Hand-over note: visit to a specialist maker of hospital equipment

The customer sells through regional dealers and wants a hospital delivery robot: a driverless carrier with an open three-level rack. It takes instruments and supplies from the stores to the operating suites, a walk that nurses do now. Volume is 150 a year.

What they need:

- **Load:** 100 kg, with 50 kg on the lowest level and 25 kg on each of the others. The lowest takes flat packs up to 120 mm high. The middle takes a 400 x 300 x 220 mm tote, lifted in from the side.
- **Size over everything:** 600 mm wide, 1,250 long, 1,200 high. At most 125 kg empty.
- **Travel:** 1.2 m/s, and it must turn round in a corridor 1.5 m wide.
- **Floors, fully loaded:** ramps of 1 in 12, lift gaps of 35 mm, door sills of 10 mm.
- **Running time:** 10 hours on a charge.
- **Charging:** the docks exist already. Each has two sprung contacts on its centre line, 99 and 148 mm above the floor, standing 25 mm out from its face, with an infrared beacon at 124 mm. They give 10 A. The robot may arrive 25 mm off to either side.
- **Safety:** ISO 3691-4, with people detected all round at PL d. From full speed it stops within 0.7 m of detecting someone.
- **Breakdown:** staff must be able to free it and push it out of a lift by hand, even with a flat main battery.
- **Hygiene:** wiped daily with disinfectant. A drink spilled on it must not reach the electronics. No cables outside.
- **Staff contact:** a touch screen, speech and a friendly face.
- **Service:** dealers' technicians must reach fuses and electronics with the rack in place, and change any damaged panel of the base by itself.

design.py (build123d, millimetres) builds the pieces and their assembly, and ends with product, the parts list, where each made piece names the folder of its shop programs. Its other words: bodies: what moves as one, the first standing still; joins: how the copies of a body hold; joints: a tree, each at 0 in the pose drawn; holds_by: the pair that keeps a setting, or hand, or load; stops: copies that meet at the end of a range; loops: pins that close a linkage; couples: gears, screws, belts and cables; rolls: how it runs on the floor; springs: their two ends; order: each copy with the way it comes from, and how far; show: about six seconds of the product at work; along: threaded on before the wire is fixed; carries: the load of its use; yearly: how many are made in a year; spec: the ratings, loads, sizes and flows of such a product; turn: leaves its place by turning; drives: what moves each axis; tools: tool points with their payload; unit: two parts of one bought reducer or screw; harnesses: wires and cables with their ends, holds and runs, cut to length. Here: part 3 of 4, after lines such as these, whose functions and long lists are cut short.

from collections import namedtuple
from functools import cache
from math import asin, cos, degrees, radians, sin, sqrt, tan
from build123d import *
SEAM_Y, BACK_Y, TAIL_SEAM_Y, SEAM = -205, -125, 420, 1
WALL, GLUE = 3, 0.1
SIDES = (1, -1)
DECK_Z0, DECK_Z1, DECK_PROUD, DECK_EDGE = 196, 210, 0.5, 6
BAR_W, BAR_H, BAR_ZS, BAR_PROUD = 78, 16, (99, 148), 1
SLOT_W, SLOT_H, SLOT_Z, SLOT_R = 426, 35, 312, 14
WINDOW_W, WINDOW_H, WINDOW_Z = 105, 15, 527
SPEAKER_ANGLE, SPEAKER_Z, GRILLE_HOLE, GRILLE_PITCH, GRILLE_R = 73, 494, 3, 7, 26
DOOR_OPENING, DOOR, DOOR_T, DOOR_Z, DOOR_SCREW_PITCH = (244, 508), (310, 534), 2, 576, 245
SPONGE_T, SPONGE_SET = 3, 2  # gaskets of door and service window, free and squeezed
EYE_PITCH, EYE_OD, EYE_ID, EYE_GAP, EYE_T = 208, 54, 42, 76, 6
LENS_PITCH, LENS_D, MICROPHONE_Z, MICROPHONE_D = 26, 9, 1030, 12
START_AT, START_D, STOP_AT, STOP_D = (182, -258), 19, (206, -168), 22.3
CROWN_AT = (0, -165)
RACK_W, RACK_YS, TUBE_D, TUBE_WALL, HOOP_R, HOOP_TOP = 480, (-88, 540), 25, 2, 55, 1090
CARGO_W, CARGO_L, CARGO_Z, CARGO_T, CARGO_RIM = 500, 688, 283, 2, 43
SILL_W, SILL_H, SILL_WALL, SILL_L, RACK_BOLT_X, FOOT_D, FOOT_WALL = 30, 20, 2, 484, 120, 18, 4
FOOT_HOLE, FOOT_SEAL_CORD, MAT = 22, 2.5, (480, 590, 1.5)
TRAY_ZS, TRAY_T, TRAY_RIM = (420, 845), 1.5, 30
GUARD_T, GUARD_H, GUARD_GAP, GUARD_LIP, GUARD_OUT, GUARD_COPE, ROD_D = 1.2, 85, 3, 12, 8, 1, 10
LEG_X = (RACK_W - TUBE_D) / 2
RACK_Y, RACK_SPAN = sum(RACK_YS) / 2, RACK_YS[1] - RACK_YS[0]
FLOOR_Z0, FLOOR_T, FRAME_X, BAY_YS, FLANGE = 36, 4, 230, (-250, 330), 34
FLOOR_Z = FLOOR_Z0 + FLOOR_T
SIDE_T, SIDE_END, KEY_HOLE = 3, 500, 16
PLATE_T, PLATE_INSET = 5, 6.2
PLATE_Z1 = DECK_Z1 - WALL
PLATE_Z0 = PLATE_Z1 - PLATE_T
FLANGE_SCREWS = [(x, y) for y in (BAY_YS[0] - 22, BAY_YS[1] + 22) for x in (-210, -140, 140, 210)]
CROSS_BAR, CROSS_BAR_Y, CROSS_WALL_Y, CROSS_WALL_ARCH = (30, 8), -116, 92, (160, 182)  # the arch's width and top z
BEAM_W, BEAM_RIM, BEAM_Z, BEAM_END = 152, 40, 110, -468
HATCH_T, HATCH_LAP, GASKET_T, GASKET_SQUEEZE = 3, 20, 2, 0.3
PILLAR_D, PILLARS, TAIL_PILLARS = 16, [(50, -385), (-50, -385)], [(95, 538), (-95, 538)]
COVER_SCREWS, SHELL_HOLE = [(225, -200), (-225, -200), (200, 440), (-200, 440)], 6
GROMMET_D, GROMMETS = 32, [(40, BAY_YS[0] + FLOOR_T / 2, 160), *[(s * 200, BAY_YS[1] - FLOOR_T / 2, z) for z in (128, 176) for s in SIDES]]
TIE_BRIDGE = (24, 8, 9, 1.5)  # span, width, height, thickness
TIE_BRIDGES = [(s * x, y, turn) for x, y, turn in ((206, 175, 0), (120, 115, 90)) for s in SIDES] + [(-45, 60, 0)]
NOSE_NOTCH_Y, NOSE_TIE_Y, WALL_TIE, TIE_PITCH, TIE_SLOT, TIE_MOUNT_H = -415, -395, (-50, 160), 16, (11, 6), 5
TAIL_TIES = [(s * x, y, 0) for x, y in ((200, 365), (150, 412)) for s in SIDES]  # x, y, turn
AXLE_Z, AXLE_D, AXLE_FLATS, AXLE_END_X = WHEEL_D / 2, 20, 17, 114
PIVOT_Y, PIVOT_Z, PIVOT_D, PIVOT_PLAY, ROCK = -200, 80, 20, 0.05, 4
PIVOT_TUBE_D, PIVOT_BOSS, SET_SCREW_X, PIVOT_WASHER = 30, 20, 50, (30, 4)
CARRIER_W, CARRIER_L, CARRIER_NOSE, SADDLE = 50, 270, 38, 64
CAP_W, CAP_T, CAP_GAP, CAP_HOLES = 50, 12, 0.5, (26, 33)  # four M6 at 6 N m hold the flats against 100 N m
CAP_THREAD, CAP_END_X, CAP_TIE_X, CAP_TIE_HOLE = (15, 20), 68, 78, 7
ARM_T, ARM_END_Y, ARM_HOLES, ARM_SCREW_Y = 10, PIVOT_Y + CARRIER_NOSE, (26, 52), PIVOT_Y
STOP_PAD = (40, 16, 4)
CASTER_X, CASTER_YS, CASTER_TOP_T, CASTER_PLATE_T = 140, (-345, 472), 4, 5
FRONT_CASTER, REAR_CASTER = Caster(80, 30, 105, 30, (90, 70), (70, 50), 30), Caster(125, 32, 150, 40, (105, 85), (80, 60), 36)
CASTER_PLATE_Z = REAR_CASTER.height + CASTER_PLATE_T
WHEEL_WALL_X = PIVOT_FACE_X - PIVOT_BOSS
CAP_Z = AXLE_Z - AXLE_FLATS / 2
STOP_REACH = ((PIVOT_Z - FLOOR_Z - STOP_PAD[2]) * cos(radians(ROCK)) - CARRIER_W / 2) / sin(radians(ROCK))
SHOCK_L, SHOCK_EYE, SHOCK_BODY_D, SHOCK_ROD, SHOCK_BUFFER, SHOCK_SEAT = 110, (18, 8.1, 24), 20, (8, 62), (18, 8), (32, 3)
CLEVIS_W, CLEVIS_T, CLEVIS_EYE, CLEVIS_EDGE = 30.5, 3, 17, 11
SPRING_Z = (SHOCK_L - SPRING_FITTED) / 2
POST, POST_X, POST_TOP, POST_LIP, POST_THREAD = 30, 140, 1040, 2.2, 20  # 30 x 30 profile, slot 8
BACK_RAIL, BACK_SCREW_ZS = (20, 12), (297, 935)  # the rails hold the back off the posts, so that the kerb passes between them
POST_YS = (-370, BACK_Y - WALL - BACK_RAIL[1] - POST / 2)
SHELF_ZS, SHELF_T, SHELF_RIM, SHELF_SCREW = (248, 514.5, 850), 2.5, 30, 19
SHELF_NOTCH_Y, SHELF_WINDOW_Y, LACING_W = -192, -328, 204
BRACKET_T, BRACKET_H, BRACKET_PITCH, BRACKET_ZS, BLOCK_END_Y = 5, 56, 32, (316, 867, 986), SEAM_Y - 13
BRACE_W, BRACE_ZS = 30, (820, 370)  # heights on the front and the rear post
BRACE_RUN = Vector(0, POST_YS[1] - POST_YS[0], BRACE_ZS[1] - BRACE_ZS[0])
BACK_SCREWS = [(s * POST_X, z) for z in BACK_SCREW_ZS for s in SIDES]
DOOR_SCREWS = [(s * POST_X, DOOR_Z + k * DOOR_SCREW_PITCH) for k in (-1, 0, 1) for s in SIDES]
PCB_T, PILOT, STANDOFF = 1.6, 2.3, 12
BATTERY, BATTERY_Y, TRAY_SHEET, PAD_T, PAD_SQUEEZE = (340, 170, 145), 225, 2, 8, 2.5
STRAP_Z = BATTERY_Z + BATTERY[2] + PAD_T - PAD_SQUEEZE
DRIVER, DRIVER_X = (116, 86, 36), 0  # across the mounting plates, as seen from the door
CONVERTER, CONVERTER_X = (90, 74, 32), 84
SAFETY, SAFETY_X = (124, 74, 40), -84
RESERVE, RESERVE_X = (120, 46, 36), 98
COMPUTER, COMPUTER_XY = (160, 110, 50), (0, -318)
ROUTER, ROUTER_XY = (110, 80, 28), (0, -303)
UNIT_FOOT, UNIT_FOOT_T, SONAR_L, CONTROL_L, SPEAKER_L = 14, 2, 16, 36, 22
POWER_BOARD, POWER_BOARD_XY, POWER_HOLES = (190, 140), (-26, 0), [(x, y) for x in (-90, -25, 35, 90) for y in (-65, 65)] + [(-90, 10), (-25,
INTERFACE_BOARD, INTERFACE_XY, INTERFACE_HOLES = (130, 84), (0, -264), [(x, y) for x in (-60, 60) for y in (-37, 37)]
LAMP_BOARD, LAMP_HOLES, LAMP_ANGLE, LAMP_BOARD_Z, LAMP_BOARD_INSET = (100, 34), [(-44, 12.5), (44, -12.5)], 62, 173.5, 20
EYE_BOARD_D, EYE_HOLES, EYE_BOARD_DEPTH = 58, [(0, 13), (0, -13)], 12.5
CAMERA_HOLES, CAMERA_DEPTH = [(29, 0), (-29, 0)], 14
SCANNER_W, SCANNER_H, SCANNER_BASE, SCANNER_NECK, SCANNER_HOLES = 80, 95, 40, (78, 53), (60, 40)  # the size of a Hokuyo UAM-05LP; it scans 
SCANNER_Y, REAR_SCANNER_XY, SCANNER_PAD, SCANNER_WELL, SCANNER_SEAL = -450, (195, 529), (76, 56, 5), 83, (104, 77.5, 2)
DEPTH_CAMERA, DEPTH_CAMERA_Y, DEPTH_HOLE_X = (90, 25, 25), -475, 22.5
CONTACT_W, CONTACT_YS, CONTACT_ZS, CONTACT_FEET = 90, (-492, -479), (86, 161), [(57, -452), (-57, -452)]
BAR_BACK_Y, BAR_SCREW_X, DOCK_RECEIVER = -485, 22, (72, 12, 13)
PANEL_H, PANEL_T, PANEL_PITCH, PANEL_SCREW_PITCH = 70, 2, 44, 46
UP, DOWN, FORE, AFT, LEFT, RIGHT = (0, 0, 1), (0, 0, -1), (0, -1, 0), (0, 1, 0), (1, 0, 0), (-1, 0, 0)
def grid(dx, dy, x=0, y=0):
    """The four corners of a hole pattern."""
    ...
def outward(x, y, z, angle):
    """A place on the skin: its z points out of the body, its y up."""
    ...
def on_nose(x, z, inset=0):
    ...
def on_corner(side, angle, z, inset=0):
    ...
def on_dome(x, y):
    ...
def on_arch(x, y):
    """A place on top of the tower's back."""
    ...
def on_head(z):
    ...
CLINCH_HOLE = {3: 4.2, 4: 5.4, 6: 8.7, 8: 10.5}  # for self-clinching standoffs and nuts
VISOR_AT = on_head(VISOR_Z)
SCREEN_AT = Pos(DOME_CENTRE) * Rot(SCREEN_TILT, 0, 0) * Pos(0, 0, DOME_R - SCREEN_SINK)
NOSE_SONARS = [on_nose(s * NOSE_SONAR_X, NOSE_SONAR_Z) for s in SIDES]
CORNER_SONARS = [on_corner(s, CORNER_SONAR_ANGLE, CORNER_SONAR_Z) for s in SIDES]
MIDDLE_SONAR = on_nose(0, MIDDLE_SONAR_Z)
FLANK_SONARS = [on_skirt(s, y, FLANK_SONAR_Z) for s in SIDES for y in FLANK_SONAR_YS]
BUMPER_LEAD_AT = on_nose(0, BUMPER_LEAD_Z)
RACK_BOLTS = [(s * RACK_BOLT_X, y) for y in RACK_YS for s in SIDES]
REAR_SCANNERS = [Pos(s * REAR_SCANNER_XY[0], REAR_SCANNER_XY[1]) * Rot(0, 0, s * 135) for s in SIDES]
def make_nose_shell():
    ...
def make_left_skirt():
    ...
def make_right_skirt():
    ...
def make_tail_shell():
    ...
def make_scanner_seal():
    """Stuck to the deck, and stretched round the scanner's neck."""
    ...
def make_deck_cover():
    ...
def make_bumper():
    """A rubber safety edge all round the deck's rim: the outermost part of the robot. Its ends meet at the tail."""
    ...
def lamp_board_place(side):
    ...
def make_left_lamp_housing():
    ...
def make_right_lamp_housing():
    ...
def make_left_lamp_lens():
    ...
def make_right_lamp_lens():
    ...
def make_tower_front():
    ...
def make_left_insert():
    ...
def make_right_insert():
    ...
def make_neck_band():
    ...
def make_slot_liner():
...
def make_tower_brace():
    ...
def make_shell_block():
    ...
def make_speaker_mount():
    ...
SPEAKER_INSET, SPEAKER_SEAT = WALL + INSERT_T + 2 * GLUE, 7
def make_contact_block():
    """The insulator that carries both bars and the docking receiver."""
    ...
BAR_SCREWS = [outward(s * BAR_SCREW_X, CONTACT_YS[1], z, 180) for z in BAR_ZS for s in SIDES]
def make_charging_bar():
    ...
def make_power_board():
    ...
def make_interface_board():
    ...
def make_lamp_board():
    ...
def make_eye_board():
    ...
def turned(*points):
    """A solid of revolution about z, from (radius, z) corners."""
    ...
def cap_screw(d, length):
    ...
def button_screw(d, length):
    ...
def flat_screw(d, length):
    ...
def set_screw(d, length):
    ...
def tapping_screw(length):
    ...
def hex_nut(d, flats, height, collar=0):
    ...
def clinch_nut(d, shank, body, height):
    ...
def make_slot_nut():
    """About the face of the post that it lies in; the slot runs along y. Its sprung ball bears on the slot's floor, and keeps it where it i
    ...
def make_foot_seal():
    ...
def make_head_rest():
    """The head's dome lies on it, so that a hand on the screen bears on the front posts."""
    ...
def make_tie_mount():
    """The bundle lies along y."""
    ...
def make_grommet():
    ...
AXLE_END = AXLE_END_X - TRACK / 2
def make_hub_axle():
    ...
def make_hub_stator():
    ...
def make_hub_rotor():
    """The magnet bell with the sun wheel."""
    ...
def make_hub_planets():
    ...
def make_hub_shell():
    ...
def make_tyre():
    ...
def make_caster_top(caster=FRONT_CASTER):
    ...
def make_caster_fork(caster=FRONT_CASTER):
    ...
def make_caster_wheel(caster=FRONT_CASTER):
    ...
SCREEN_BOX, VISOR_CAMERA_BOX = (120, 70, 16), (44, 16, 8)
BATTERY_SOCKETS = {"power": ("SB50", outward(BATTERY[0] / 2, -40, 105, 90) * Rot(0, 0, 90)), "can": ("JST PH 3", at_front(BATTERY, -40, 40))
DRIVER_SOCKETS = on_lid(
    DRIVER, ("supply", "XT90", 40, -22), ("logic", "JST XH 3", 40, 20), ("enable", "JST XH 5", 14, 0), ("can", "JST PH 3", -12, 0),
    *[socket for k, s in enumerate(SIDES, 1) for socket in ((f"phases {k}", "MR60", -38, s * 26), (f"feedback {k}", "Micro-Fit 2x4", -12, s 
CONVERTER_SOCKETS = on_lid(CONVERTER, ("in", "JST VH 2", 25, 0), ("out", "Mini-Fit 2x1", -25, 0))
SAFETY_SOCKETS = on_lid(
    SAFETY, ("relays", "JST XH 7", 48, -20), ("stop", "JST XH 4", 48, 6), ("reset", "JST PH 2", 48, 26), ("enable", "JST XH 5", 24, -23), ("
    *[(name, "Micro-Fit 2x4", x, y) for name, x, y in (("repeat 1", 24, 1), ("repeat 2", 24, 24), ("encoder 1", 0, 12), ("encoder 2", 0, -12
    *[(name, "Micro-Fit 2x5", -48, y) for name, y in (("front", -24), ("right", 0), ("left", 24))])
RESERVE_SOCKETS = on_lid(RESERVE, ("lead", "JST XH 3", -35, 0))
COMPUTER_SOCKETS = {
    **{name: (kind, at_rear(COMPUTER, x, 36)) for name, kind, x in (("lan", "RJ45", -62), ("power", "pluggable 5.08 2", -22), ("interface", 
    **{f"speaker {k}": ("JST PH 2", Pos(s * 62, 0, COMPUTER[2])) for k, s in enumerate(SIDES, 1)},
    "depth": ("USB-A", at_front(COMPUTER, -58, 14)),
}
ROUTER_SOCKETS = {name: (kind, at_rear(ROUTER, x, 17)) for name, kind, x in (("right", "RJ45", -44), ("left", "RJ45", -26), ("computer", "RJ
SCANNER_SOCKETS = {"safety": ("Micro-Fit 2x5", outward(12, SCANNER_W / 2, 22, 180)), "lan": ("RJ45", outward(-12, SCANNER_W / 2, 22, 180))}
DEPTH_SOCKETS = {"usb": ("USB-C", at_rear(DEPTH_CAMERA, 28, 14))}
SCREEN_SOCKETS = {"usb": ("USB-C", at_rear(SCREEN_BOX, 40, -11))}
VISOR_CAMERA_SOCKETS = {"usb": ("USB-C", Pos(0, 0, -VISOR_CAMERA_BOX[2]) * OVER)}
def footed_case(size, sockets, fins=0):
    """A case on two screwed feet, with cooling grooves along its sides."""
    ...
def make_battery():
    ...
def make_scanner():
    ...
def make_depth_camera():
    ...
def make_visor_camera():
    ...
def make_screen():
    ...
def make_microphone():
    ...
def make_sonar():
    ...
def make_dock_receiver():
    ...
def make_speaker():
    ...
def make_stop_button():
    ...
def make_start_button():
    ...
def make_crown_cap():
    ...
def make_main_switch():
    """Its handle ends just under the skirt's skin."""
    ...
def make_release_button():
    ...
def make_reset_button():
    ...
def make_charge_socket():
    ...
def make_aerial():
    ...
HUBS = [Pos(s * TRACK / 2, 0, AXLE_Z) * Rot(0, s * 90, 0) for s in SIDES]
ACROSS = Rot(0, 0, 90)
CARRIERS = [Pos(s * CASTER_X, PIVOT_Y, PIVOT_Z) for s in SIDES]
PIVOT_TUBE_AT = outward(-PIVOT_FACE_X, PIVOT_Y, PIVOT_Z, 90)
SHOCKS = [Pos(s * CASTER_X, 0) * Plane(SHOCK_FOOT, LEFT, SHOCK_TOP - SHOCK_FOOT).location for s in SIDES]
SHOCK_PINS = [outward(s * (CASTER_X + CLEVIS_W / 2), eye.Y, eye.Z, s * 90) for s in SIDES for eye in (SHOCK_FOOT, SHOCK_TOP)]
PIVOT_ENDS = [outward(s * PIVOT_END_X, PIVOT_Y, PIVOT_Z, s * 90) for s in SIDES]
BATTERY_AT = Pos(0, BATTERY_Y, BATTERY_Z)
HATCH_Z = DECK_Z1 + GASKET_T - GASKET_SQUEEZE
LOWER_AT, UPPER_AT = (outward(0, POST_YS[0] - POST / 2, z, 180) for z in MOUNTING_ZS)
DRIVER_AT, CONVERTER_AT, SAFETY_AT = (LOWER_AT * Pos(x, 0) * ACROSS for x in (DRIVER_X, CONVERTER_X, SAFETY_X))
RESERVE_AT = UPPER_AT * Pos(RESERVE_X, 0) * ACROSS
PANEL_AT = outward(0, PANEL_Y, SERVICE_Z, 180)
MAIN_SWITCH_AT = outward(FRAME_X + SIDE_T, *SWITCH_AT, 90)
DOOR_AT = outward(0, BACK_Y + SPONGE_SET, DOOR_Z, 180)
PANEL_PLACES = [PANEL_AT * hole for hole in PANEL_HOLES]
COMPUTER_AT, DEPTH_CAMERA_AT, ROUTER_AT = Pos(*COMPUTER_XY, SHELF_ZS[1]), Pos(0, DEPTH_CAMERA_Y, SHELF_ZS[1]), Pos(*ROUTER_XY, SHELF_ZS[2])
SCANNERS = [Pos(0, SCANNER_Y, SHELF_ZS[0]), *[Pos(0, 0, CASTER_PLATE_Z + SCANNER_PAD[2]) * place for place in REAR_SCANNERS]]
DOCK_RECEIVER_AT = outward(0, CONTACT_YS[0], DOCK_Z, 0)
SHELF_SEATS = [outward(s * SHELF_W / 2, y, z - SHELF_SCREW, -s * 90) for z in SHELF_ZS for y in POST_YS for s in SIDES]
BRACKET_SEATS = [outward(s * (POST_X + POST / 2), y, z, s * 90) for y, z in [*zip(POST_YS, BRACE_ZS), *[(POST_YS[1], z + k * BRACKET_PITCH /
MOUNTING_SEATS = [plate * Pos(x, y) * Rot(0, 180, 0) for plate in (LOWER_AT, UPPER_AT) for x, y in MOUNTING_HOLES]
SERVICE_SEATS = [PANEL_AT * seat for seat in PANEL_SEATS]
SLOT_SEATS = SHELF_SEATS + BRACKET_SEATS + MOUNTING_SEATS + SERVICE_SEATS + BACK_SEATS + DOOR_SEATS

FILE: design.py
UNIT_SEATS = at_height(unit_holes(COMPUTER, COMPUTER_XY), SHELF_ZS[1]) + at_height(unit_holes(ROUTER, ROUTER_XY), SHELF_ZS[2]) + [LOWER_AT * Pos(x, y) for x, y in LOWER_UNIT_HOLES] + [UPPER_AT * Pos(x, y) for x, y in UPPER_UNIT_HOLES]
POWER_AT = UPPER_AT * Pos(*POWER_BOARD_XY, STANDOFF - SHELF_T)
INTERFACE_AT = Pos(*INTERFACE_XY, SHELF_ZS[0] - SHELF_T + STANDOFF)
BOARD_SEATS = [POWER_AT * Pos(x, y) for x, y in POWER_HOLES] + [INTERFACE_AT * Pos(x, y) for x, y in INTERFACE_HOLES]
EYE_BOARDS = [VISOR_AT * eye_place(s, EYE_BOARD_DEPTH + PCB_T) for s in SIDES]
VISOR_CAMERA_AT = VISOR_AT * Pos(0, 0, -CAMERA_DEPTH)
SPEAKERS = [on_corner(s, SPEAKER_ANGLE, SPEAKER_Z, SPEAKER_INSET) for s in SIDES]
TIE_MOUNTS = {  # what each is stuck to, and where
    "nose": ("Top plate-1", Pos(-10, -375, PLATE_Z0) * OVER),
    **{f"lamp {k}": ("Top plate-1", Pos(s * 70, -420, PLATE_Z0) * ACROSS * OVER) for k, s in enumerate(SIDES, 1)},
    "bumper": ("Top plate-1", Pos(12, -435, PLATE_Z0) * OVER),
    "chest": ("Shelf-1", Pos(20, -372, SHELF_ZS[0] - SHELF_T) * OVER),
    **{f"chest {k}": ("Deck cover-1", Pos(s * 90, -412, DECK_Z1) * ACROSS) for k, s in enumerate(SIDES, 1)},
    **{f"speaker {k}": ("Shelf-2", Pos(s * 110, COMPUTER_XY[1], SHELF_ZS[1]) * ACROSS) for k, s in enumerate(SIDES, 1)},
    "battery": ("Cross wall-1", outward(115, CROSS_WALL_Y + SIDE_T, 140, 180) * ACROSS),
    "stop": ("Tower post-3", outward(POST_X, POST_YS[1] - POST / 2, 925, 0)),
    "roof": ("Touch screen-1", SCREEN_AT * Pos(0, -20, GLUE - SCREEN_BOX[2]) * OVER),
}
GUARD_Z = TRAY_RIM + GUARD_GAP + GUARD_H / 2
RAIL_Z = GUARD_Z + (GUARD_H - ROD_D) / 2


def copies(piece, places):
    return [place * piece for place in places]


def lifted(places, height):
    return [place * Pos(0, 0, height) for place in places]


if __name__ == "__main__":
    assembly = Compound(children=[
        Pos() * make_floor_pan(),  # Floor pan-1
        *copies(make_frame_side(), [Plane.YZ.offset(x).location for x in (FRAME_X, -FRAME_X - SIDE_T)]),  # Frame side
        *copies(make_wheel_wall(), [Plane.YZ.offset(x).location for x in (WHEEL_WALL_X - SIDE_T, -WHEEL_WALL_X)]),  # Wheel wall
        outward(0, CROSS_WALL_Y, 0, 180) * make_cross_wall(),  # Cross wall-1
        Pos(0, 0, BEAM_Z - FLOOR_T) * make_nose_beam(),  # Nose beam-1
        Pos(0, 0, REAR_CASTER.height) * make_rear_caster_plate(),  # Rear caster plate-1
        *copies(make_scanner_pad(), lifted(REAR_SCANNERS, CASTER_PLATE_Z)),  # Scanner pad
        Pos(0, BATTERY_Y, FLOOR_Z) * make_battery_tray(),  # Battery tray-1

        *copies(make_tie_bridge(), [Pos(x, y, FLOOR_Z) * Rot(0, 0, turn) for x, y, turn in TIE_BRIDGES]),  # Tie bridge
        *copies(make_grommet(), [outward(*xyz, 0) for xyz in GROMMETS]),  # Grommet
        *copies(make_tie_mount(), [place for _, place in TIE_MOUNTS.values()]),  # Tie mount
        Pos() * make_bumper(),  # Bumper-1
        *copies(make_pillar(), at_height(PILLARS, BEAM_Z)),  # Pillar
        *copies(make_tail_pillar(), at_height(TAIL_PILLARS, CASTER_PLATE_Z)),  # Tail pillar
        *copies(button_screw(6, 16), from_below(PILLARS, BEAM_Z - FLOOR_T) + from_below(TAIL_PILLARS, REAR_CASTER.height)),  # Pillar screw
        *copies(make_caster_top(), at_height(CASTERS[:2], 0)),  # Caster top
        *copies(make_caster_fork(), at_height(CASTERS[:2], 0)),  # Caster fork
        *copies(make_caster_wheel(), [Pos(x, y + FRONT_CASTER.trail, FRONT_CASTER.d / 2) * Rot(0, 90, 0) for x, y in CASTERS[:2]]),  # Caster wheel
        *copies(make_caster_top(REAR_CASTER), at_height(CASTERS[2:], 0)),  # Rear caster top
        *copies(make_caster_fork(REAR_CASTER), at_height(CASTERS[2:], 0)),  # Rear caster fork
        *copies(make_caster_wheel(REAR_CASTER), [Pos(x, y + REAR_CASTER.trail, REAR_CASTER.d / 2) * Rot(0, 90, 0) for x, y in CASTERS[2:]]),  # Rear caster wheel
        *copies(button_screw(8, 25), from_below(FRONT_BOLTS, FRONT_CASTER.height - CASTER_TOP_T)),  # Caster bolt
        *copies(button_screw(8, 20), at_height(REAR_BOLTS, CASTER_PLATE_Z)),  # Rear caster bolt
        *copies(hex_nut(8, 13, 6.8, 2.4), at_height(FRONT_BOLTS, FRONT_CASTER.height + ARM_T) + from_below(REAR_BOLTS, REAR_CASTER.height - CASTER_TOP_T)),  # Caster nut
        *copies(make_bump_stop(), [Pos(s * CASTER_X, PIVOT_Y + STOP_REACH - STOP_PAD[1] / 2, FLOOR_Z) for s in SIDES]),  # Bump stop
        PIVOT_TUBE_AT * make_pivot_tube(),  # Pivot tube-1
        PIVOT_ENDS[0] * OVER * make_pivot_shaft(),  # Pivot shaft-1
        *copies(set_screw(6, 8), [PIVOT_TUBE_AT * seat for seat in lifted(SET_SCREW_SEATS, (PIVOT_D - PIVOT_PLAY - PIVOT_TUBE_D) / 2 + 8)]),  # Set screw
        *copies(make_pivot_washer(), PIVOT_ENDS),  # Pivot washer
        *copies(flat_screw(5, 16), lifted(PIVOT_ENDS, PIVOT_WASHER[1])),  # Pivot screw
        *copies(make_wheel_carrier(), CARRIERS),  # Wheel carrier
        *copies(make_guide_bush(), [carrier * face for carrier in CARRIERS for face in both_faces(CARRIER_W)]),  # Guide bush
        *copies(make_front_caster_plate(), [Pos(s * CASTER_X, 0, FRONT_CASTER.height) for s in SIDES]),  # Front caster plate
        *copies(cap_screw(6, 20), [Pos(x, y, FRONT_CASTER.height + ARM_T) for s in SIDES for x, y in grid(*ARM_HOLES, s * CASTER_X, ARM_SCREW_Y)]),  # Arm screw
        *copies(make_shock_bracket(), [Pos(s * CASTER_X, 0, PIVOT_Z + CARRIER_W / 2) for s in SIDES]),  # Shock bracket
        *copies(button_screw(6, 16), [carrier * seat for carrier in CARRIERS for seat in lifted(CLEVIS_SEATS, CLEVIS_T)]),  # Shock bracket screw
        *copies(make_shock_hanger(), from_below([(s * CASTER_X, CROSS_BAR_Y) for s in SIDES], PLATE_Z0 - CROSS_BAR[1])),  # Shock hanger
        *copies(make_shock_rod(), SHOCKS),  # Shock rod
        *copies(make_shock_body(), [top * OVER for top in lifted(SHOCKS, SHOCK_L)]),  # Shock body
        *copies(make_shock_spring(), lifted(SHOCKS, SPRING_Z)),  # Shock spring
        *copies(button_screw(8, 45), SHOCK_PINS),  # Shock bolt
        *copies(hex_nut(8, 13, 6.8, 2.4), [pin * OVER for pin in lifted(SHOCK_PINS, -CLEVIS_W)]),  # Shock nut
        *copies(make_axle_cap(), [Pos(0, 0, CAP_Z) * Rot(0, 0, 90 - 90 * s) for s in SIDES]),  # Axle cap
        *copies(cap_screw(6, 25), [seat for s in SIDES for seat in from_below(grid(*CAP_HOLES, s * CASTER_X), CAP_Z - CAP_T)]),  # Cap screw
        *copies(make_hub_axle(), HUBS),  # Hub axle
        *copies(make_hub_stator(), HUBS),  # Hub stator
        *copies(ring(96, AXLE_D, 7), lifted(HUBS, -19.5)),  # Hub brake
        *copies(ring(70, AXLE_D, 2.5), lifted(HUBS, -12)),  # Hub encoder
        *copies(make_hub_planets(), HUBS),  # Hub planets
        *copies(make_hub_rotor(), HUBS),  # Hub rotor
        *copies(ring(31.96, AXLE_D, 7), [hub * Pos(0, 0, z) for hub in HUBS for z in (-27, 17)]),  # Hub bearing
        *copies(make_hub_shell(), HUBS),  # Hub shell
        *copies(make_tyre(), HUBS),  # Tyre
        BATTERY_AT * make_battery(),  # Battery-1
        Pos(0, BATTERY_Y, STRAP_Z - PAD_T) * make_battery_pad(),  # Battery pad-1
        Pos(0, BATTERY_Y, FLOOR_Z) * make_battery_strap(),  # Battery strap-1
        *copies(cap_screw(4, 6), at_height(STRAP_SCREWS, FLOOR_Z + TRAY_SHEET)),  # Floor screw
        DRIVER_AT * footed_case(DRIVER, DRIVER_SOCKETS, 5),  # Servo driver-1
        CONVERTER_AT * footed_case(CONVERTER, CONVERTER_SOCKETS, 4),  # Converter-1
        SAFETY_AT * footed_case(SAFETY, SAFETY_SOCKETS),  # Safety controller-1
        RESERVE_AT * footed_case(RESERVE, RESERVE_SOCKETS),  # Reserve battery-1
        COMPUTER_AT * footed_case(COMPUTER, COMPUTER_SOCKETS, 8),  # Computer-1
        ROUTER_AT * footed_case(ROUTER, ROUTER_SOCKETS),  # Router-1
        *copies(make_aerial(), [Pos(s * 40, ROUTER_XY[1], SHELF_ZS[2] + ROUTER[2]) for s in SIDES]),  # Aerial
        *copies(cap_screw(4, 8), lifted(UNIT_SEATS, UNIT_FOOT_T)),  # Unit screw
        *copies(clinch_nut(4, CLINCH_HOLE[4], 7.9, 2), [seat * OVER for seat in lifted(UNIT_SEATS, -SHELF_T)]),  # Shelf nut
        POWER_AT * make_power_board(),  # Power board-1
        INTERFACE_AT * make_interface_board(),  # Interface board-1
        *copies(ring(CLINCH_HOLE[3], 3, STANDOFF), lifted(BOARD_SEATS, -STANDOFF)),  # Standoff
        *copies(cap_screw(3, 8), lifted(BOARD_SEATS, PCB_T)),  # Board screw
        PANEL_AT * make_service_panel(),  # Service panel-1
        PANEL_AT * make_window_gasket(),  # Window gasket-1
        MAIN_SWITCH_AT * make_main_switch(),  # Main switch-1
        PANEL_PLACES[1] * make_charge_socket(),  # Charge socket-1
        PANEL_PLACES[0] * make_release_button(),  # Release button-1
        PANEL_PLACES[2] * make_reset_button(),  # Reset button-1
        *copies(hex_nut(22, 25, 4), [seat * OVER for seat in lifted(PANEL_PLACES, -PANEL_T) + lifted([MAIN_SWITCH_AT], -SIDE_T) + lifted(ARCH_PLACES, -WALL - 0.06)]),  # Panel nut
        Pos() * make_contact_block(),  # Contact block-1
        *copies(cap_screw(5, 12), at_height(CONTACT_FEET, BEAM_Z + 7)),  # Contact block screw
        *copies(make_charging_bar(), [outward(0, BAR_BACK_Y, z, 0) for z in BAR_ZS]),  # Charging bar
        *copies(cap_screw(4, 12), BAR_SCREWS),  # Bar screw
        *copies(cap_screw(4, 6), [outward(0, BAR_BACK_Y, z, 180) for z in BAR_ZS]),  # Terminal screw
        DOCK_RECEIVER_AT * make_dock_receiver(),  # Dock receiver-1
        *copies(make_scanner(), SCANNERS),  # Laser scanner
        *copies(cap_screw(4, 16), [hole * OVER for hole in lifted(REAR_SCANNER_HOLES, REAR_CASTER.height)]),  # Rear scanner screw
        *copies(cap_screw(4, 10), from_below(grid(*SCANNER_HOLES, 0, SCANNER_Y), SHELF_ZS[0] - SHELF_T)),  # Front scanner screw
        *copies(make_scanner_seal(), lifted(REAR_SCANNERS, DECK_Z1)),  # Scanner seal
        *copies(cap_screw(3, 8), from_below([(s * DEPTH_HOLE_X, DEPTH_CAMERA_Y) for s in SIDES], SHELF_ZS[1] - SHELF_T)),  # Sensor screw
        DEPTH_CAMERA_AT * make_depth_camera(),  # Depth camera-1
        Pos(0, 0, PLATE_Z0) * make_top_plate(),  # Top plate-1
        Pos(0, CROSS_BAR_Y, PLATE_Z0) * make_cross_bar(),  # Cross bar-1
        Pos(0, 0, DECK_Z1) * make_hatch_gasket(),  # Hatch gasket-1
        Pos(0, 0, HATCH_Z) * make_hatch(),  # Hatch-1
        *copies(button_screw(5, 16), at_height(HATCH_SCREWS, HATCH_Z + HATCH_T)),  # Hatch screw
        *copies(flat_screw(6, 16), at_height(PLATE_SCREWS, PLATE_Z1)),  # Plate screw
        *copies(clinch_nut(6, CLINCH_HOLE[6], 11, 4), from_below(FLANGE_SCREWS, PLATE_Z0 - FLOOR_T)),  # Flange nut
        *copies(clinch_nut(8, CLINCH_HOLE[8] + 0.08, 12.7, 5.5), from_below(RACK_BOLTS, PLATE_Z0)),  # Rack nut
        *copies(make_tower_post(), at_height(POSTS, PLATE_Z1)),  # Tower post
        *copies(cap_screw(8, 20), from_below(POSTS, PLATE_Z0)),  # Post screw
        *copies(make_slot_nut(), SLOT_SEATS),  # Slot nut
        *copies(make_shelf(), [Pos(0, 0, z) for z in SHELF_ZS]),  # Shelf
        *copies(make_mounting_plate(), [LOWER_AT, UPPER_AT]),  # Mounting plate
        *copies(make_shell_bracket(), [Pos(0, 0, z) * Rot(0, 90 - 90 * s, 0) for z in BRACKET_ZS for s in SIDES]),  # Shell bracket
        *copies(make_tower_brace(), [Plane((s * (POST_X + POST / 2), sum(POST_YS) / 2, sum(BRACE_ZS) / 2), BRACE_RUN, (s, 0, 0)).location for s in SIDES]),  # Tower brace
        *copies(button_screw(5, 12), lifted(BRACKET_SEATS, BRACKET_T)),  # Bracket screw
        *copies(make_head_rest(), at_height(POSTS[:2], POST_TOP)),  # Head rest
        *copies(button_screw(5, 10), lifted(SHELF_SEATS + MOUNTING_SEATS, SHELF_T) + lifted(SERVICE_SEATS, PANEL_T)),  # Slot screw
        *copies(make_shell_block(), UPPER_BLOCKS),  # Shell block
        *copies(turned((2, 0), (2, -8), (2.5, -8), (2.5, 0)), UPPER_BLOCKS),  # Threaded insert
        *copies(make_skirt_block(), BASE_BLOCKS),  # Skirt block
        *copies(flat_screw(4, 12), lifted(BASE_BLOCKS, PLATE_T)),  # Skirt screw
        *copies(button_screw(4, 10), BASE_SCREWS),  # Side screw
        *copies(cap_screw(4, 12), lifted(UPPER_BLOCKS, BRACKET_T)),  # Shell screw
        Pos() * make_nose_shell(),  # Nose shell-1
        Pos() * make_left_skirt(),  # Left skirt-1
        Pos() * make_right_skirt(),  # Right skirt-1
        Pos() * make_tail_shell(),  # Tail shell-1
        Pos() * make_deck_cover(),  # Deck cover-1
        *copies(button_screw(5, 8), at_height(COVER_SCREWS, DECK_Z1)),  # Cover screw
        Pos() * make_left_lamp_housing(),  # Left lamp housing-1
        Pos() * make_right_lamp_housing(),  # Right lamp housing-1
        Pos() * make_left_lamp_lens(),  # Left lamp lens-1
        Pos() * make_right_lamp_lens(),  # Right lamp lens-1
        *copies(make_lamp_board(), [lamp_board_place(s) for s in SIDES]),  # Lamp board
        *copies(tapping_screw(9.5), [lamp_board_place(s) * seat for s in SIDES for seat in from_below(LAMP_HOLES, 0)]),  # Lamp screw
        *copies(make_sonar(), NOSE_SONARS + CORNER_SONARS + FLANK_SONARS),  # Sonar
        MIDDLE_SONAR * make_sonar(),  # Middle sonar-1
        Pos() * make_tower_front(),  # Tower front-1
        Pos() * make_left_insert(),  # Left insert-1
        Pos() * make_right_insert(),  # Right insert-1
        *copies(make_speaker_mount(), SPEAKERS),  # Speaker mount
        *copies(make_speaker(), lifted(SPEAKERS, -SPEAKER_SEAT)),  # Speaker
        Pos() * make_neck_band(),  # Neck band-1
        *copies(make_slot_liner(), [Pos(0, 0, SLOT_Z) * Rot(0, turn, 0) for turn in (0, 180)]),  # Slot liner
        on_nose(0, WINDOW_Z, WALL + GLUE) * make_chest_window(),  # Chest window-1
        Pos() * make_tower_back(),  # Tower back-1
        *copies(make_back_rail(), [Pos(s * POST_X, BACK_Y - WALL - BACK_RAIL[1] / 2) for s in SIDES]),  # Back rail
        *copies(button_screw(5, 22), on_back(BACK_SCREWS)),  # Back screw
        Pos() * make_seam_seal(),  # Seam seal-1
        Pos(0, 0, DECK_Z1) * make_tower_kerb(),  # Tower kerb-1
        DOOR_AT * make_service_door(),  # Service door-1
        DOOR_AT * Pos(0, 0, -SPONGE_T) * make_door_gasket(),  # Door gasket-1
        *copies(button_screw(5, 25), on_back(DOOR_SCREWS, SPONGE_SET + DOOR_T)),  # Door screw
        on_arch(*STOP_AT) * make_stop_button(),  # Stop button-1
        on_arch(*CROWN_AT) * make_crown_cap(),  # Crown cap-1
        Pos() * make_head_cap(),  # Head cap-1
        VISOR_AT * make_visor(),  # Visor-1
        VISOR_AT * make_visor_carrier(),  # Visor carrier-1
        *copies(make_eye_ring(), [VISOR_AT * eye_place(s, EYE_T + 0.4) for s in SIDES]),  # Eye ring
        *copies(make_eye_board(), EYE_BOARDS),  # Eye board
        VISOR_CAMERA_AT * make_visor_camera(),  # Visor camera-1
        *copies(tapping_screw(9.5), [board * seat for board in EYE_BOARDS for seat in from_below(EYE_HOLES, 0)] + [VISOR_CAMERA_AT * seat for seat in from_below(CAMERA_HOLES, -PCB_T)]),  # Visor screw
        SCREEN_AT * Pos(0, 0, GLUE) * make_screen(),  # Touch screen-1
        on_head(MICROPHONE_Z) * make_microphone(),  # Microphone-1
        on_dome(*START_AT) * make_start_button(),  # Start button-1
        on_dome(*START_AT) * Pos(0, 0, -WALL - 0.05) * OVER * hex_nut(START_D, 22, 3),  # Start button nut-1
        Pos(0, RACK_Y, CARGO_Z) * make_cargo_deck(),  # Cargo deck-1
        Pos(0, RACK_Y, CARGO_Z) * make_cargo_mat(),  # Cargo mat-1
        *copies(make_rack_sill(), [Pos(0, y, CARGO_Z - CARGO_T - SILL_H / 2) for y in RACK_YS]),  # Rack sill
        *copies(make_rack_foot(), at_height(RACK_BOLTS, PLATE_Z1)),  # Rack foot
        *copies(make_foot_seal(), at_height(RACK_BOLTS, PLATE_Z1 + FOOT_SEAL_CORD / 2)),  # Foot seal
        *copies(make_rack_hoop(), [Pos(0, y, CARGO_Z) for y in RACK_YS]),  # Rack hoop
        *copies(make_tray(), [Pos(0, RACK_Y, z) for z in TRAY_ZS]),  # Tray
        *copies(make_side_guard(), [Pos(s * (LEG_X + GUARD_OUT), RACK_Y, z + GUARD_Z) * Rot(0, 0, 90 - 90 * s) for z in TRAY_ZS for s in SIDES]),  # Side guard
        *copies(make_end_rail(), [Pos(0, y, z + RAIL_Z) for z in TRAY_ZS for y in RACK_YS]),  # End rail
        *copies(button_screw(8, 90), at_height(RACK_BOLTS, CARGO_Z)),  # Rack bolt
    ])


# ---------------------------------------------------------------- Wiring
# Rails
#   BAT         battery 25.6 V, 50 A fuse in the pack's left end. It runs only to the main switch beside the pack; the pack's plug lies behind the left skirt
#   +24V        behind the main switch: with that off, nothing in the tower hangs on the pack. AWG8 silicone, good for 68 A
#   DRIVE       F1 40 A, through the first poles of K1 and K2 in series, to the servo driver (each motor 8 A rated, 18 A peak).
#               K1 closes first and charges the driver through 68 ohm; K2 follows a second later
#   LOGIC       F2 3 A: safety controller, scanners, relay coils, the driver's logic, and the reserve battery's charger
#   BRAKE       LOGIC through the second poles of K1 and K2 and through K3, or RESERVE while the release button is held down; 0.8 A.
#               K3's coil lies between the safety controller's brake output and the driver's, which conducts only while both motors hold torque
#   RESERVE     reserve battery 24 V, with a 2 A fuse of its own: it frees the wheels of a dead robot
#   CONV        F3 7.5 A to the converter, which gives +12V, 8 A, to the interface board
#   CHARGE      10 A from the socket or the bars, each through an ideal diode, then through F4 15 A to +24V. AWG14 silicone, good for 28 A
#   +12V_PC     5 A fuse: computer and router.  +12V_AUX, 2 A fuse: lamps, eyes, and the 5 V and 3.3 V regulators
# Loads and inputs
#   Hub motors: servo driver, Hub looms.  Brakes: power board, Hub looms
#   Encoders and Hall sensors: safety controller, Hub looms. It checks the one against the other for safe speed and direction, and passes both on to the driver (Feedback leads)
#   Scanners (Front scanner lead, Base loom): by that speed and direction the safety controller picks one of eight field sets on three pairs of opposed lines:
#     standing, three speeds ahead, astern, turning left, turning right, and docking at 0.05 m/s, where the bumper guards the nose.
#     A field that is entered ramps the driver down (HALT), sets the brakes and takes the torque off (STO), by the Enable lead; DRIVE stays charged
#   Stop button and reset button (Safety loom), bumper (Bumper lead): safety controller, which feeds the coils of K1 and K2 and reads their mirror contacts.
#     These stops, and a ramp that is not kept, cut DRIVE and BRAKE, and wait for the reset
#   Main switch: Battery loom.  Charge socket, release button: power board, Service loom.  Driver, safety controller and battery: CAN, to the interface board
#   Sonars and dock receiver: RS485, Nose, Chest and Base looms.  Lamps, eyes, start button: interface board, Nose and Head looms
#   Scanners' ranges: Ethernet to the router, Base and Tower looms.  Cameras, screen, microphone, speakers: computer.  There is no fan.
def xyz(vector):
    return [round(c, 3) for c in vector]


def end(copy, by, place, **more):
    plane = Plane(place)
    return {"on": copy, "by": by, "at": xyz(plane.origin), "out": xyz(plane.z_dir), "row": xyz(plane.x_dir), **more}


def behind(place, depth):
    return place * Pos(0, 0, -depth) * OVER


def plugs_of(copy, place, sockets):
    return lambda name, **more: end(copy, sockets[name][0], place * sockets[name][1], **more)


def header(board):
    return lambda ref, **more: {"board": board, "ref": ref, **more}


def level_tie(copy, x, y, turn, z):
    return {"tie": copy, "at": [x, y, z], "along": LEFT if turn else AFT}

def floor_tie(k, d):
    """A bundle d across on a tie bridge."""
    return level_tie(f"Tie bridge-{k}", *TIE_BRIDGES[k - 1], FLOOR_Z + TIE_BRIDGE[2] + d / 2)


def tail_tie(k, z):
    return level_tie("Rear caster plate-1", *TAIL_TIES[k - 1], z)


def wall_tie(k, d):
    return {"tie": f"Wheel wall-{k}", "at": [SIDES[k - 1] * (WHEEL_WALL_X - SIDE_T - d / 2), *WALL_TIE], "along": AFT}


def mount_tie(name, d):
    plane = Plane(TIE_MOUNTS[name][1]).offset(TIE_MOUNT_H + d / 2)
    return {"tie": f"Tie mount-{list(TIE_MOUNTS).index(name) + 1}", "at": xyz(plane.origin), "along": xyz(plane.y_dir)}


def shelf_tie(k, web, d, **more):
    """On the slotted lip; the webs are counted from the middle."""
    return {"tie": f"Shelf-{k}", "at": [web * TIE_PITCH, SHELF_NOTCH_Y + d / 2, SHELF_ZS[k - 1] - SHELF_SCREW], "along": UP, **more}


def wires(start, finish, size, amps, *cores):
    """cores: net, pin at the start, pin at the finish, colour."""
    return [[net, f"{start}.{a}", f"{finish}.{b}", f"{size} {colour}", amps] for net, a, b, colour in cores]


def pin_for_pin(nets, colours, first=1):
    return [(net, first + k, 1 + k, colour) for k, (net, colour) in enumerate(zip(nets.split(), colours.split()))]


def ready_made(kind, d, start, finish, amps=0.1):
    return {"kind": kind, "d": d, "from": start, "to": finish, "amps": amps}


def cable(kind, d, start, finish, amps, cores):
    return {"kind": kind, "d": d, "from": start, "to": finish, "cores": [[net, str(a), str(b), colour, amps] for net, a, b, colour in cores]}


def signal_cable(start, finish, cores):
    return cable("4x0.14 twisted pair cable", 3.9, start, finish, 0.05, cores)


def sensor_cable(name, first):
    return signal_cable("board", name, pin_for_pin("+5V GND RS_A RS_B", "red black yellow white", first))


def lamp_cable(name, net, first):
    return cable("2x0.14 cable", 3.5, "board", name, 0.06, pin_for_pin(f"+12V_AUX {net}", "orange blue", first))


def scanner_cable(side):
    signals = " ".join(f"{side.upper()}_{line}_{half}" for line in ("CLEAR", "FIELD1", "FIELD2", "FIELD3") for half in "AB")
    return cable("10x0.25 cable", 6.8, f"{side} input", f"{side} scanner", 0.25, pin_for_pin(f"LOGIC GND {signals}", "orange black white grey brown red green yellow blue violet"))


def feedback_cable(start, finish, first=1):
    return cable("8x0.14 screened robot cable", 5.4, start, finish, 0.1, pin_for_pin("SENSE_5V SENSE_0V ENC_A ENC_B ENC_Z HALL_U HALL_V HALL_W", "red black white brown grey yellow green blue", first))


def covered(cover, *via):
    return {"via": list(via), "cover": cover}


power, interface = header("Power board-1"), header("Interface board-1")
battery, driver = plugs_of("Battery-1", BATTERY_AT, BATTERY_SOCKETS), plugs_of("Servo driver-1", DRIVER_AT, DRIVER_SOCKETS)
converter, computer = plugs_of("Converter-1", CONVERTER_AT, CONVERTER_SOCKETS), plugs_of("Computer-1", COMPUTER_AT, COMPUTER_SOCKETS)
router, safety = plugs_of("Router-1", ROUTER_AT, ROUTER_SOCKETS), plugs_of("Safety controller-1", SAFETY_AT, SAFETY_SOCKETS)
front_scanner, *rear_scanners = (plugs_of(f"Laser scanner-{k}", place, SCANNER_SOCKETS) for k, place in enumerate(SCANNERS, 1))
DRIVES = (("left", 1, 1), ("right", -1, 2))
CAN_CORES = pin_for_pin("CAN_H CAN_L GND", "yellow green black")
BASE_BUILT, TOWER_BUILT = "Floor screw-4", "Slot screw-24"
LATER = {"after": TOWER_BUILT}
ONE_BUS, OWN_SIDE, CODED = "one bus: any of its sockets serves", "each reaches its own side", "by coding pins"

HARNESSES = [
    {"name": "Battery loom", "after": BASE_BUILT,
     "ends": {"battery": battery("power"), "switch": end("Main switch-1", "ferrule", behind(MAIN_SWITCH_AT, CONTROL_L), pitch=9),
              "board": power("J1", keyed="female; the driver's plug is male", **LATER), "bars": power("J5", keyed="female; the service loom's plug is male", **LATER),
              **{name: {"on": f"Terminal screw-{k}", "by": "ring M4", "at": [0, BAR_BACK_Y, BAR_ZS[k - 1]], "out": way, "row": AFT} for name, k, way in (("minus", 1, DOWN), ("plus", 2, UP))}},
     "holds": {"bay": mount_tie("battery", 13), "wall": wall_tie(1, 13), "nose": level_tie("Nose beam-1", 0, NOSE_TIE_Y, 0, BEAM_Z + 3.5), **{f"shelf {k}": shelf_tie(k, 5, 14, **LATER) for k in (1, 2)}},
     "runs": [covered("braid", "battery", 175, [205, 132, 147], "bay", 210, [55, 70, 150], "wall", 175, "shelf 1", 270, "shelf 2"), covered("braid", "switch", 140, "bay"), ["shelf 2", 335, "board"], ["shelf 2", 265, "bars"],
              covered("braid", "nose", 280, GROMMETS[0], "shelf 1"), ["nose", 120, "plus"], ["nose", 110, "minus"]],
     "wires": wires("battery", "switch", "AWG8 silicone", 22, ("BAT", 1, 1, "red")) + wires("switch", "board", "AWG8 silicone", 22, ("+24V", 2, 2, "red"))
     + wires("battery", "board", "AWG8 silicone", 22, ("GND", 2, 1, "black"))
     + wires("bars", "minus", "AWG14 silicone", 10, ("GND", 1, 1, "black")) + wires("bars", "plus", "AWG14 silicone", 10, ("DOCK", 2, 1, "red"))},
    {"name": "Service loom", "after": TOWER_BUILT,
     "ends": {"charge": power("J6", keyed="male; the battery loom's plug is female"), "release": power("J11"),
              **{name: end(copy, "ferrule", behind(place, CONTROL_L), pitch=9) for name, copy, place in zip(("button", "socket"), ("Release button-1", "Charge socket-1"), PANEL_PLACES)}},
     "holds": {"shelf 3": shelf_tie(3, 3, 7.4)},
     "runs": [[name, length, "shelf 3"] for name, length in (("charge", 255), ("release", 240), ("socket", 210), ("button", 230))],
     "wires": wires("charge", "socket", "AWG14 silicone", 10, *pin_for_pin("GND SOCKET", "black red"))
     + wires("release", "button", "AWG24", 0.8, *pin_for_pin("RESERVE RELEASE", "violet white"))},
    {"name": "Drive loom", "after": TOWER_BUILT,
     "ends": {"board": power("J3", keyed="it reaches no other female socket"), "logic": power("J10", keyed="a red housing; the reserve lead's is white"), "feed": power("J4"), "driver": driver("supply"), "driver logic": driver("logic"), "converter": converter("in")},
     "holds": {"shelf 2": shelf_tie(2, -5, 13)},
     "runs": [[name, length, "shelf 2"] for name, length in (("board", 330), ("logic", 295), ("feed", 300), ("driver", 190), ("driver logic", 230), ("converter", 200))],
     "wires": wires("board", "driver", "AWG8 silicone", 16, *pin_for_pin("GND DRIVE", "black red"))
     + wires("logic", "driver logic", "AWG22", 0.2, *pin_for_pin("LOGIC GND TORQUE", "orange black blue"))
     + wires("feed", "converter", "AWG18", 2.6, *pin_for_pin("CONV GND", "red black"))},
    {"name": "Reserve lead", "after": TOWER_BUILT,
     "ends": {"board": power("J12", keyed="a white housing"), "battery": plugs_of("Reserve battery-1", RESERVE_AT, RESERVE_SOCKETS)("lead")},
     "runs": [covered("twisted", "board", 75, "battery")],
     "wires": wires("board", "battery", "AWG22", 0.8, *pin_for_pin("LOGIC GND RESERVE", "orange black violet"))},
    {"name": "Converter lead", "after": TOWER_BUILT,
     "ends": {"converter": converter("out"), "board": interface("J1")},
     "runs": [covered("twisted", "converter", 170, "board")],
     "wires": wires("converter", "board", "AWG18", 4, *pin_for_pin("+12V GND", "yellow black"))},
    *[{"name": f"{name} CAN lead", "after": TOWER_BUILT,
       "ends": {"board": interface(ref, keyed=ONE_BUS), "unit": unit("can", keyed=ONE_BUS)},
       "runs": [covered("twisted", "board", length, "unit")],
       "wires": wires("board", "unit", "AWG26", 0.05, *CAN_CORES)} for name, unit, ref, length in (("Driver", driver, "J3", 155), ("Safety", safety, "J6", 205))],
    *[{"name": f"{side} hub loom", "after": BASE_BUILT,
       "ends": {"motor": end(f"Hub axle-{k}", "lead", behind(HUBS[k - 1], -AXLE_END)), "brake": power(ref, keyed="either brake socket serves", **LATER),
                "phases": driver(f"phases {k}", keyed=OWN_SIDE, **LATER), "feedback": safety(f"encoder {k}", keyed=CODED, **LATER)},
       "holds": {"cap": level_tie(f"Axle cap-{k}", s * CAP_TIE_X, 0, 90, CAP_Z + 6.2), "shelf 1": shelf_tie(1, 3 * s, 12.4, **LATER), "shelf 2": shelf_tie(2, 2 * s, 4.8, **LATER)},
       "runs": [["motor", 36.5, "cap"], covered("braid", "cap", 290, [s * 25, -50, 105], "shelf 1"), ["shelf 1", 230, "phases"], ["shelf 1", (265, 300)[k - 1], "feedback"], ["shelf 1", 270, "shelf 2", 260, "brake"]],
       "cables": [cable("3x1.5 robot cable", 6.8, "motor", "phases", 8, pin_for_pin(f"U{k} V{k} W{k}", "yellow green blue")),
                  feedback_cable("motor", "feedback", 4),
                  cable("2x0.34 robot cable", 4.6, "motor", "brake", 0.4, pin_for_pin("BRAKE GND", "brown blue", 12))]} for side, s, k, ref in (("Left", 1, 1, "J8"), ("Right", -1, 2, "J13"))],
    *[{"name": f"{side} feedback lead", "after": TOWER_BUILT,
       "ends": {"controller": safety(f"repeat {k}", keyed=CODED), "driver": driver(f"feedback {k}", keyed=CODED)},
       "runs": [["controller", length, "driver"]],
       "cables": [feedback_cable("controller", "driver")]} for side, k, length in (("Left", 1, 115), ("Right", 2, 190))],
    {"name": "Enable lead", "after": TOWER_BUILT,
     "ends": {"controller": safety("enable"), "driver": driver("enable")},
     "runs": [["controller", 90, "driver"]],
     "cables": [cable("5x0.14 cable", 4.2, "controller", "driver", 0.02, pin_for_pin("STO_A STO_B HALT READY GND", "brown blue yellow green black"))]},
    {"name": "Safety loom", "after": TOWER_BUILT,
     "ends": {"relays": safety("relays"), "stop in": safety("stop"), "reset in": safety("reset", keyed="a yellow housing"), "board": power("J7"),
              "stop": end("Stop button-1", "ferrule", behind(on_arch(*STOP_AT), CONTROL_L), pitch=4), "reset": end("Reset button-1", "ferrule", behind(PANEL_PLACES[2], CONTROL_L), pitch=9)},
     "holds": {"post": mount_tie("stop", 4.8), "shelf 2": shelf_tie(2, 4, 10.4), "shelf 3": shelf_tie(3, 5, 8.8)},
     "runs": [*[[name, length, "shelf 2"] for name, length in (("relays", 195), ("stop in", 200), ("reset in", 215), ("board", 265))],
              covered("yellow sleeve", "shelf 2", 340, "shelf 3", 125, "post", 130, "stop"), ["shelf 3", 205, "reset"]],
     "cables": [cable("7x0.34 cable", 6.4, "board", "relays", 1.3, pin_for_pin("LOGIC GND COIL_A COIL_B MIRROR_OUT MIRROR_IN COIL_C", "orange black brown blue white grey violet")),
                cable("4x0.25 cable", 4.8, "stop in", "stop", 0.02, pin_for_pin("TEST_A STOP_A TEST_B STOP_B", "orange brown red blue")),
                cable("2x0.25 cable", 4.2, "reset in", "reset", 0.02, pin_for_pin("TEST_A RESTART", "orange green"))]},
    {"name": "Bumper lead", "after": TOWER_BUILT,
     "ends": {"bumper": end("Bumper-1", "lead", behind(BUMPER_LEAD_AT, -GLUE)), "controller": safety("bumper", fitted_in_place=True)},
     "holds": {"plate": mount_tie("bumper", 3.9)},
     "runs": [["bumper", 70, "plate", 345, [36, SHELF_WINDOW_Y, PLATE_Z0], [36, SHELF_WINDOW_Y, SHELF_ZS[0]], "controller"]],
     "cables": [signal_cable("bumper", "controller", pin_for_pin("TEST_A EDGE_A TEST_B EDGE_B", "brown white blue grey"))]},
    {"name": "Base loom", "after": BASE_BUILT,
     "ends": {"battery": battery("can"), **{f"{side} {name}": rear_scanners[k - 1](socket) for side, s, k in DRIVES for name, socket in (("scanner", "safety"), ("lan", "lan"))},
              **{f"sonar {k}": end(f"Sonar-{k}", "JST GH 4", behind(place, SONAR_L)) for k, place in enumerate(FLANK_SONARS, 5)},
              **{f"{side} input": safety(side, keyed=CODED, **LATER) for side, s, k in DRIVES}, "board": interface("J4", **LATER), "can": interface("J7", keyed=ONE_BUS, **LATER),
              "computer": computer("lan", **LATER), **{f"{port} port": router(port, keyed="any LAN port serves", **LATER) for port in ("left", "right", "computer")}},
     "holds": {**{f"{side} {name}": tie for side, s, k in DRIVES for name, tie in (
                   ("tail", tail_tie(k, REAR_CASTER.height - 2)), ("corner", tail_tie(k + 2, CASTER_PLATE_Z + 5.5)), ("side", floor_tie(k, 11.6)), ("front", floor_tie(k + 2, 11.6)))},
               "middle": floor_tie(5, 17), "wall": wall_tie(2, 17), **{f"shelf {k}": shelf_tie(k, web, d, **LATER) for k, web, d in ((1, -5, 17), (2, -4, 8), (3, -4, 8.6))}},
     "runs": [*[via for side, s, k in DRIVES for via in (
                  [f"{side} scanner", (105, 85)[k - 1], f"{side} corner"], [f"{side} lan", (75, 95)[k - 1], f"{side} corner"],
                  covered("braid", f"{side} corner", 315, GROMMETS[k + 2], f"{side} side", 120, f"{side} front", (200, 110)[k - 1], "middle"),
                  [f"sonar {2 * k + 3}", 125, f"{side} side"], [f"sonar {2 * k + 4}", 125, f"{side} tail", 225, GROMMETS[k], f"{side} side"])],
              covered("braid", "middle", 175, "wall", 180, "shelf 1"), ["battery", 90, "middle"],
              *[["shelf 1", length, name] for name, length in (("left input", 320), ("right input", 300), ("board", 110), ("can", 125))],
              covered("ties", "shelf 1", 270, "shelf 2", 340, "shelf 3"), ["shelf 3", 85, "right port"], ["shelf 3", 90, "left port"],
              ["computer", 330, "shelf 3"], ["shelf 3", 120, [-30, -205, 880], "computer port"]],
     "cables": [signal_cable("can", "battery", CAN_CORES), *[sensor_cable(f"sonar {5 + k}", 4 * k + 1) for k in range(4)], ready_made("Cat6", 4, "computer", "computer port"),
                *[lead for side, s, k in DRIVES for lead in (scanner_cable(side), ready_made("Cat6", 4, f"{side} lan", f"{side} port"))]]},
    {"name": "Nose loom", "after": "Plate screw-16",
     "ends": {"board": interface("J8", **LATER), "dock": end("Dock receiver-1", "lead", behind(DOCK_RECEIVER_AT * Pos(-26, 0), DOCK_RECEIVER[2])),
              **{f"lamp {k}": {"board": f"Lamp board-{k}", "ref": "J1"} for k in (1, 2)}, **{f"sonar {k}": end(f"Sonar-{k}", "JST GH 4", behind(place, SONAR_L)) for k, place in enumerate(NOSE_SONARS, 1)}},
     "holds": {"nose": mount_tie("nose", 10.4), **{f"side {k}": mount_tie(f"lamp {k}", 3.5) for k in (1, 2)}},
     "runs": [covered("braid", "board", 165, [-10, SHELF_WINDOW_Y, 245], [-10, -332, 200], "nose"), ["nose", 140, "dock"],
              *[["nose", 105, f"side {k}", 190, f"lamp {k}"] for k in (1, 2)],
              *[["nose", 200, [s * 58, -425, 150], [s * 84, -450, 130], f"sonar {k}"] for k, s in enumerate(SIDES, 1)]],
     "cables": [lamp_cable("lamp 1", "LAMP_L>LAMP", 1), sensor_cable("sonar 1", 3), sensor_cable("dock", 7), sensor_cable("sonar 2", 11), lamp_cable("lamp 2", "LAMP_R>LAMP", 15)]},
    {"name": "Tower loom", "after": TOWER_BUILT,
     "ends": {"supply": interface("J2"), "usb": interface("J11"), "link": interface("J5"), "senses": power("J9"), "scanner": front_scanner("lan"), "computer": computer("power"),
              "host": computer("interface", keyed="any USB port serves"), "router": router("power"), "port": router("front", keyed="any LAN port serves")},
     "holds": {"shelf 2": shelf_tie(2, -3, 9.4), "shelf 3": shelf_tie(3, -3, 6.4)},
     "runs": [covered("twisted", "supply", 245, "shelf 2"), ["link", 245, "shelf 2", 265, "senses"], ["usb", 245, "shelf 2"], ["scanner", 330, [-12, -335, 300], "shelf 2"], ["shelf 2", 105, "computer"], ["shelf 2", 105, "host"],
              covered("ties", "shelf 2", 340, "shelf 3"), ["shelf 3", 130, "router"], ["shelf 3", 105, "port"]],
     "wires": wires("supply", "computer", "AWG20", 2.5, ("+12V_PC", 1, 1, "yellow"), ("GND", 3, 2, "black")) + wires("supply", "router", "AWG20", 0.5, ("+12V_PC", 2, 1, "yellow"), ("GND", 4, 2, "black")),
     "cables": [cable("5x0.14 cable", 4.2, "link", "senses", 0.01, pin_for_pin("GND PLUGGED RELEASED BUS DOCKED", "black white grey blue violet")),
                ready_made("USB cable", 4, "usb", "host"), ready_made("Cat6", 4, "scanner", "port")]},
    {"name": "Front scanner lead", "after": TOWER_BUILT,
     "ends": {"front input": safety("front", keyed=CODED), "front scanner": front_scanner("safety")},
     "runs": [["front input", 175, [35, -335, 295], "front scanner"]],
     "cables": [scanner_cable("front")]},
    {"name": "Depth camera cable", "after": TOWER_BUILT,
     "ends": {"camera": plugs_of("Depth camera-1", DEPTH_CAMERA_AT, DEPTH_SOCKETS)("usb"), "computer": computer("depth")},
     "runs": [["camera", 115, "computer"]],
     "cables": [ready_made("USB cable", 3.5, "camera", "computer", 0.4)]},
    {"name": "Chest loom", "after": TOWER_BUILT,
     "ends": {"board": interface("J9"), **{name: end(copy, "JST GH 4", behind(place, SONAR_L)) for name, copy, place in zip(("left", "right", "middle"), ("Sonar-3", "Sonar-4", "Middle sonar-1"), (*CORNER_SONARS, MIDDLE_SONAR))}},
     "holds": {"shelf": mount_tie("chest", 8.2), **{f"side {k}": mount_tie(f"chest {k}", 3.9) for k in (1, 2)}},
     "runs": [["board", 130, [25, SHELF_WINDOW_Y, SHELF_ZS[0]], "shelf"], ["shelf", 100, "side 1", 105, "left"], ["shelf", 140, "side 2", 105, "right"], ["shelf", 160, [-25, -440, 224], "middle"]],
     "cables": [sensor_cable("left", 1), sensor_cable("middle", 5), sensor_cable("right", 9)]},
    *[{"name": f"{side} speaker lead", "after": TOWER_BUILT,
       "ends": {"computer": computer(f"speaker {k}"), "speaker": end(f"Speaker-{k}", "spade 2.8", behind(SPEAKERS[k - 1], SPEAKER_SEAT + SPEAKER_L), pitch=8)},
       "holds": {"shelf": mount_tie(f"speaker {k}", 2.8)},
       "runs": [covered("twisted", "computer", 95, "shelf", 115, "speaker")],
       "wires": wires("computer", "speaker", "AWG24", 0.6, *pin_for_pin(f"SPEAKER_{k} SPEAKER_{k}_RETURN", "red black"))} for k, side in enumerate(("Left", "Right"), 1)],
    {"name": "Head loom", "after": "Shell screw-8",
     "ends": {"board": interface("J10"), **{f"{name} port": computer(name, keyed="any USB port serves") for name in ("face", "screen")}, "audio": computer("microphone"),
              **{f"eye {k}": {"board": f"Eye board-{k}", "ref": "J1"} for k in (1, 2)}, "start": end("Start button-1", "spade 2.8", behind(on_dome(*START_AT), CONTROL_L), pitch=4),
              "camera": plugs_of("Visor camera-1", VISOR_CAMERA_AT, VISOR_CAMERA_SOCKETS)("usb"), "screen": plugs_of("Touch screen-1", SCREEN_AT * Pos(0, 0, GLUE), SCREEN_SOCKETS)("usb"),
              "microphone": end("Microphone-1", "lead", behind(on_head(MICROPHONE_Z), SONAR_L))},
     "holds": {"shelf 2": shelf_tie(2, 3, 7.8), "shelf 3": shelf_tie(3, 4, 10.8), "roof": mount_tie("roof", 8)},
     "runs": [covered("sleeve", "board", 245, "shelf 2", 340, "shelf 3"), *[[name, 330, "shelf 3"] for name in ("face port", "screen port", "audio")],
              ["shelf 3", 290, "screen"], ["shelf 3", 250, [130, -245, 945], "start"], covered("braid", "shelf 3", 365, [15, -230, 1020], "roof"),
              ["roof", 115, "camera"], ["roof", 120, "microphone"], *[["roof", 160, f"eye {k}"] for k in (1, 2)]],
     "cables": [*[lamp_cable(f"eye {k}", "EYES", 2 * k - 1) for k in (1, 2)], signal_cable("board", "start", pin_for_pin("START GND +12V_AUX START_LAMP", "white black orange green", 5)),
                ready_made("USB cable", 3.5, "face port", "camera", 0.2), ready_made("USB cable", 4.5, "screen port", "screen", 1.2), ready_made("screened audio cable", 2.5, "audio", "microphone")]},
]


# ---------------------------------------------------------------- The product
def each(name, first, last=None, step=1):
    """Names of copies: 1 to first, or first to last."""
    return [f"{name}-{k}" for k in (range(first, last + 1, step) if last else range(1, first + 1))]


def made(material, finish, *names):
    return {name: {"folder": name.lower().replace(" ", "_"), "material": material, "finish": finish} for name in names}


def bought(what, finish, material, grams, threads=()):
    return {"bought": what, "finish": finish, "material": material, "grams": grams, **({"threads": list(threads)} if threads else {})}


def thread(male, d, pitch, z0, z1, x=0, y=0):
    return {"male": male, "d": d, "pitch": pitch, "from": [x, y, z0], "to": [x, y, z1]}


def joined(how, one, others):
    return [[other, one, how] for other in others]


def put(names, way=None, travel=40):
    return {"put": [names] if isinstance(names, str) else names, **({"from": list(way), "travel": travel} if way else {})}


def put_each(names, places, sign=1, travel=30):
    """One step a copy, each along the z of its place."""
    return [put(name, tuple(Plane(place).z_dir * sign), travel) for name, place in zip(names, places)]


def group(name, steps, way, travel, then=None):
    """Built aside; it leaves its place along way, and then by a second move if it needs one."""
    return [{"group": name, "steps": steps}, {"put": ["@" + name], "path": [[travel * k for k in way], then]} if then else put("@" + name, way, travel)]


def blocks_in(first, last):
    """Shell blocks go on from the inside, and take their inserts."""
    places = UPPER_BLOCKS[first - 1:last]
    inward = [Plane(p).x_dir * (-1 if Plane(p).x_dir.dot(Vector(p.position.X, p.position.Y)) > 0 else 1) for p in places]
    return [put(name, tuple(way), 30) for name, way in zip(each("Shell block", first, last), inward)] + put_each(each("Threaded insert", first, last), places, travel=12)
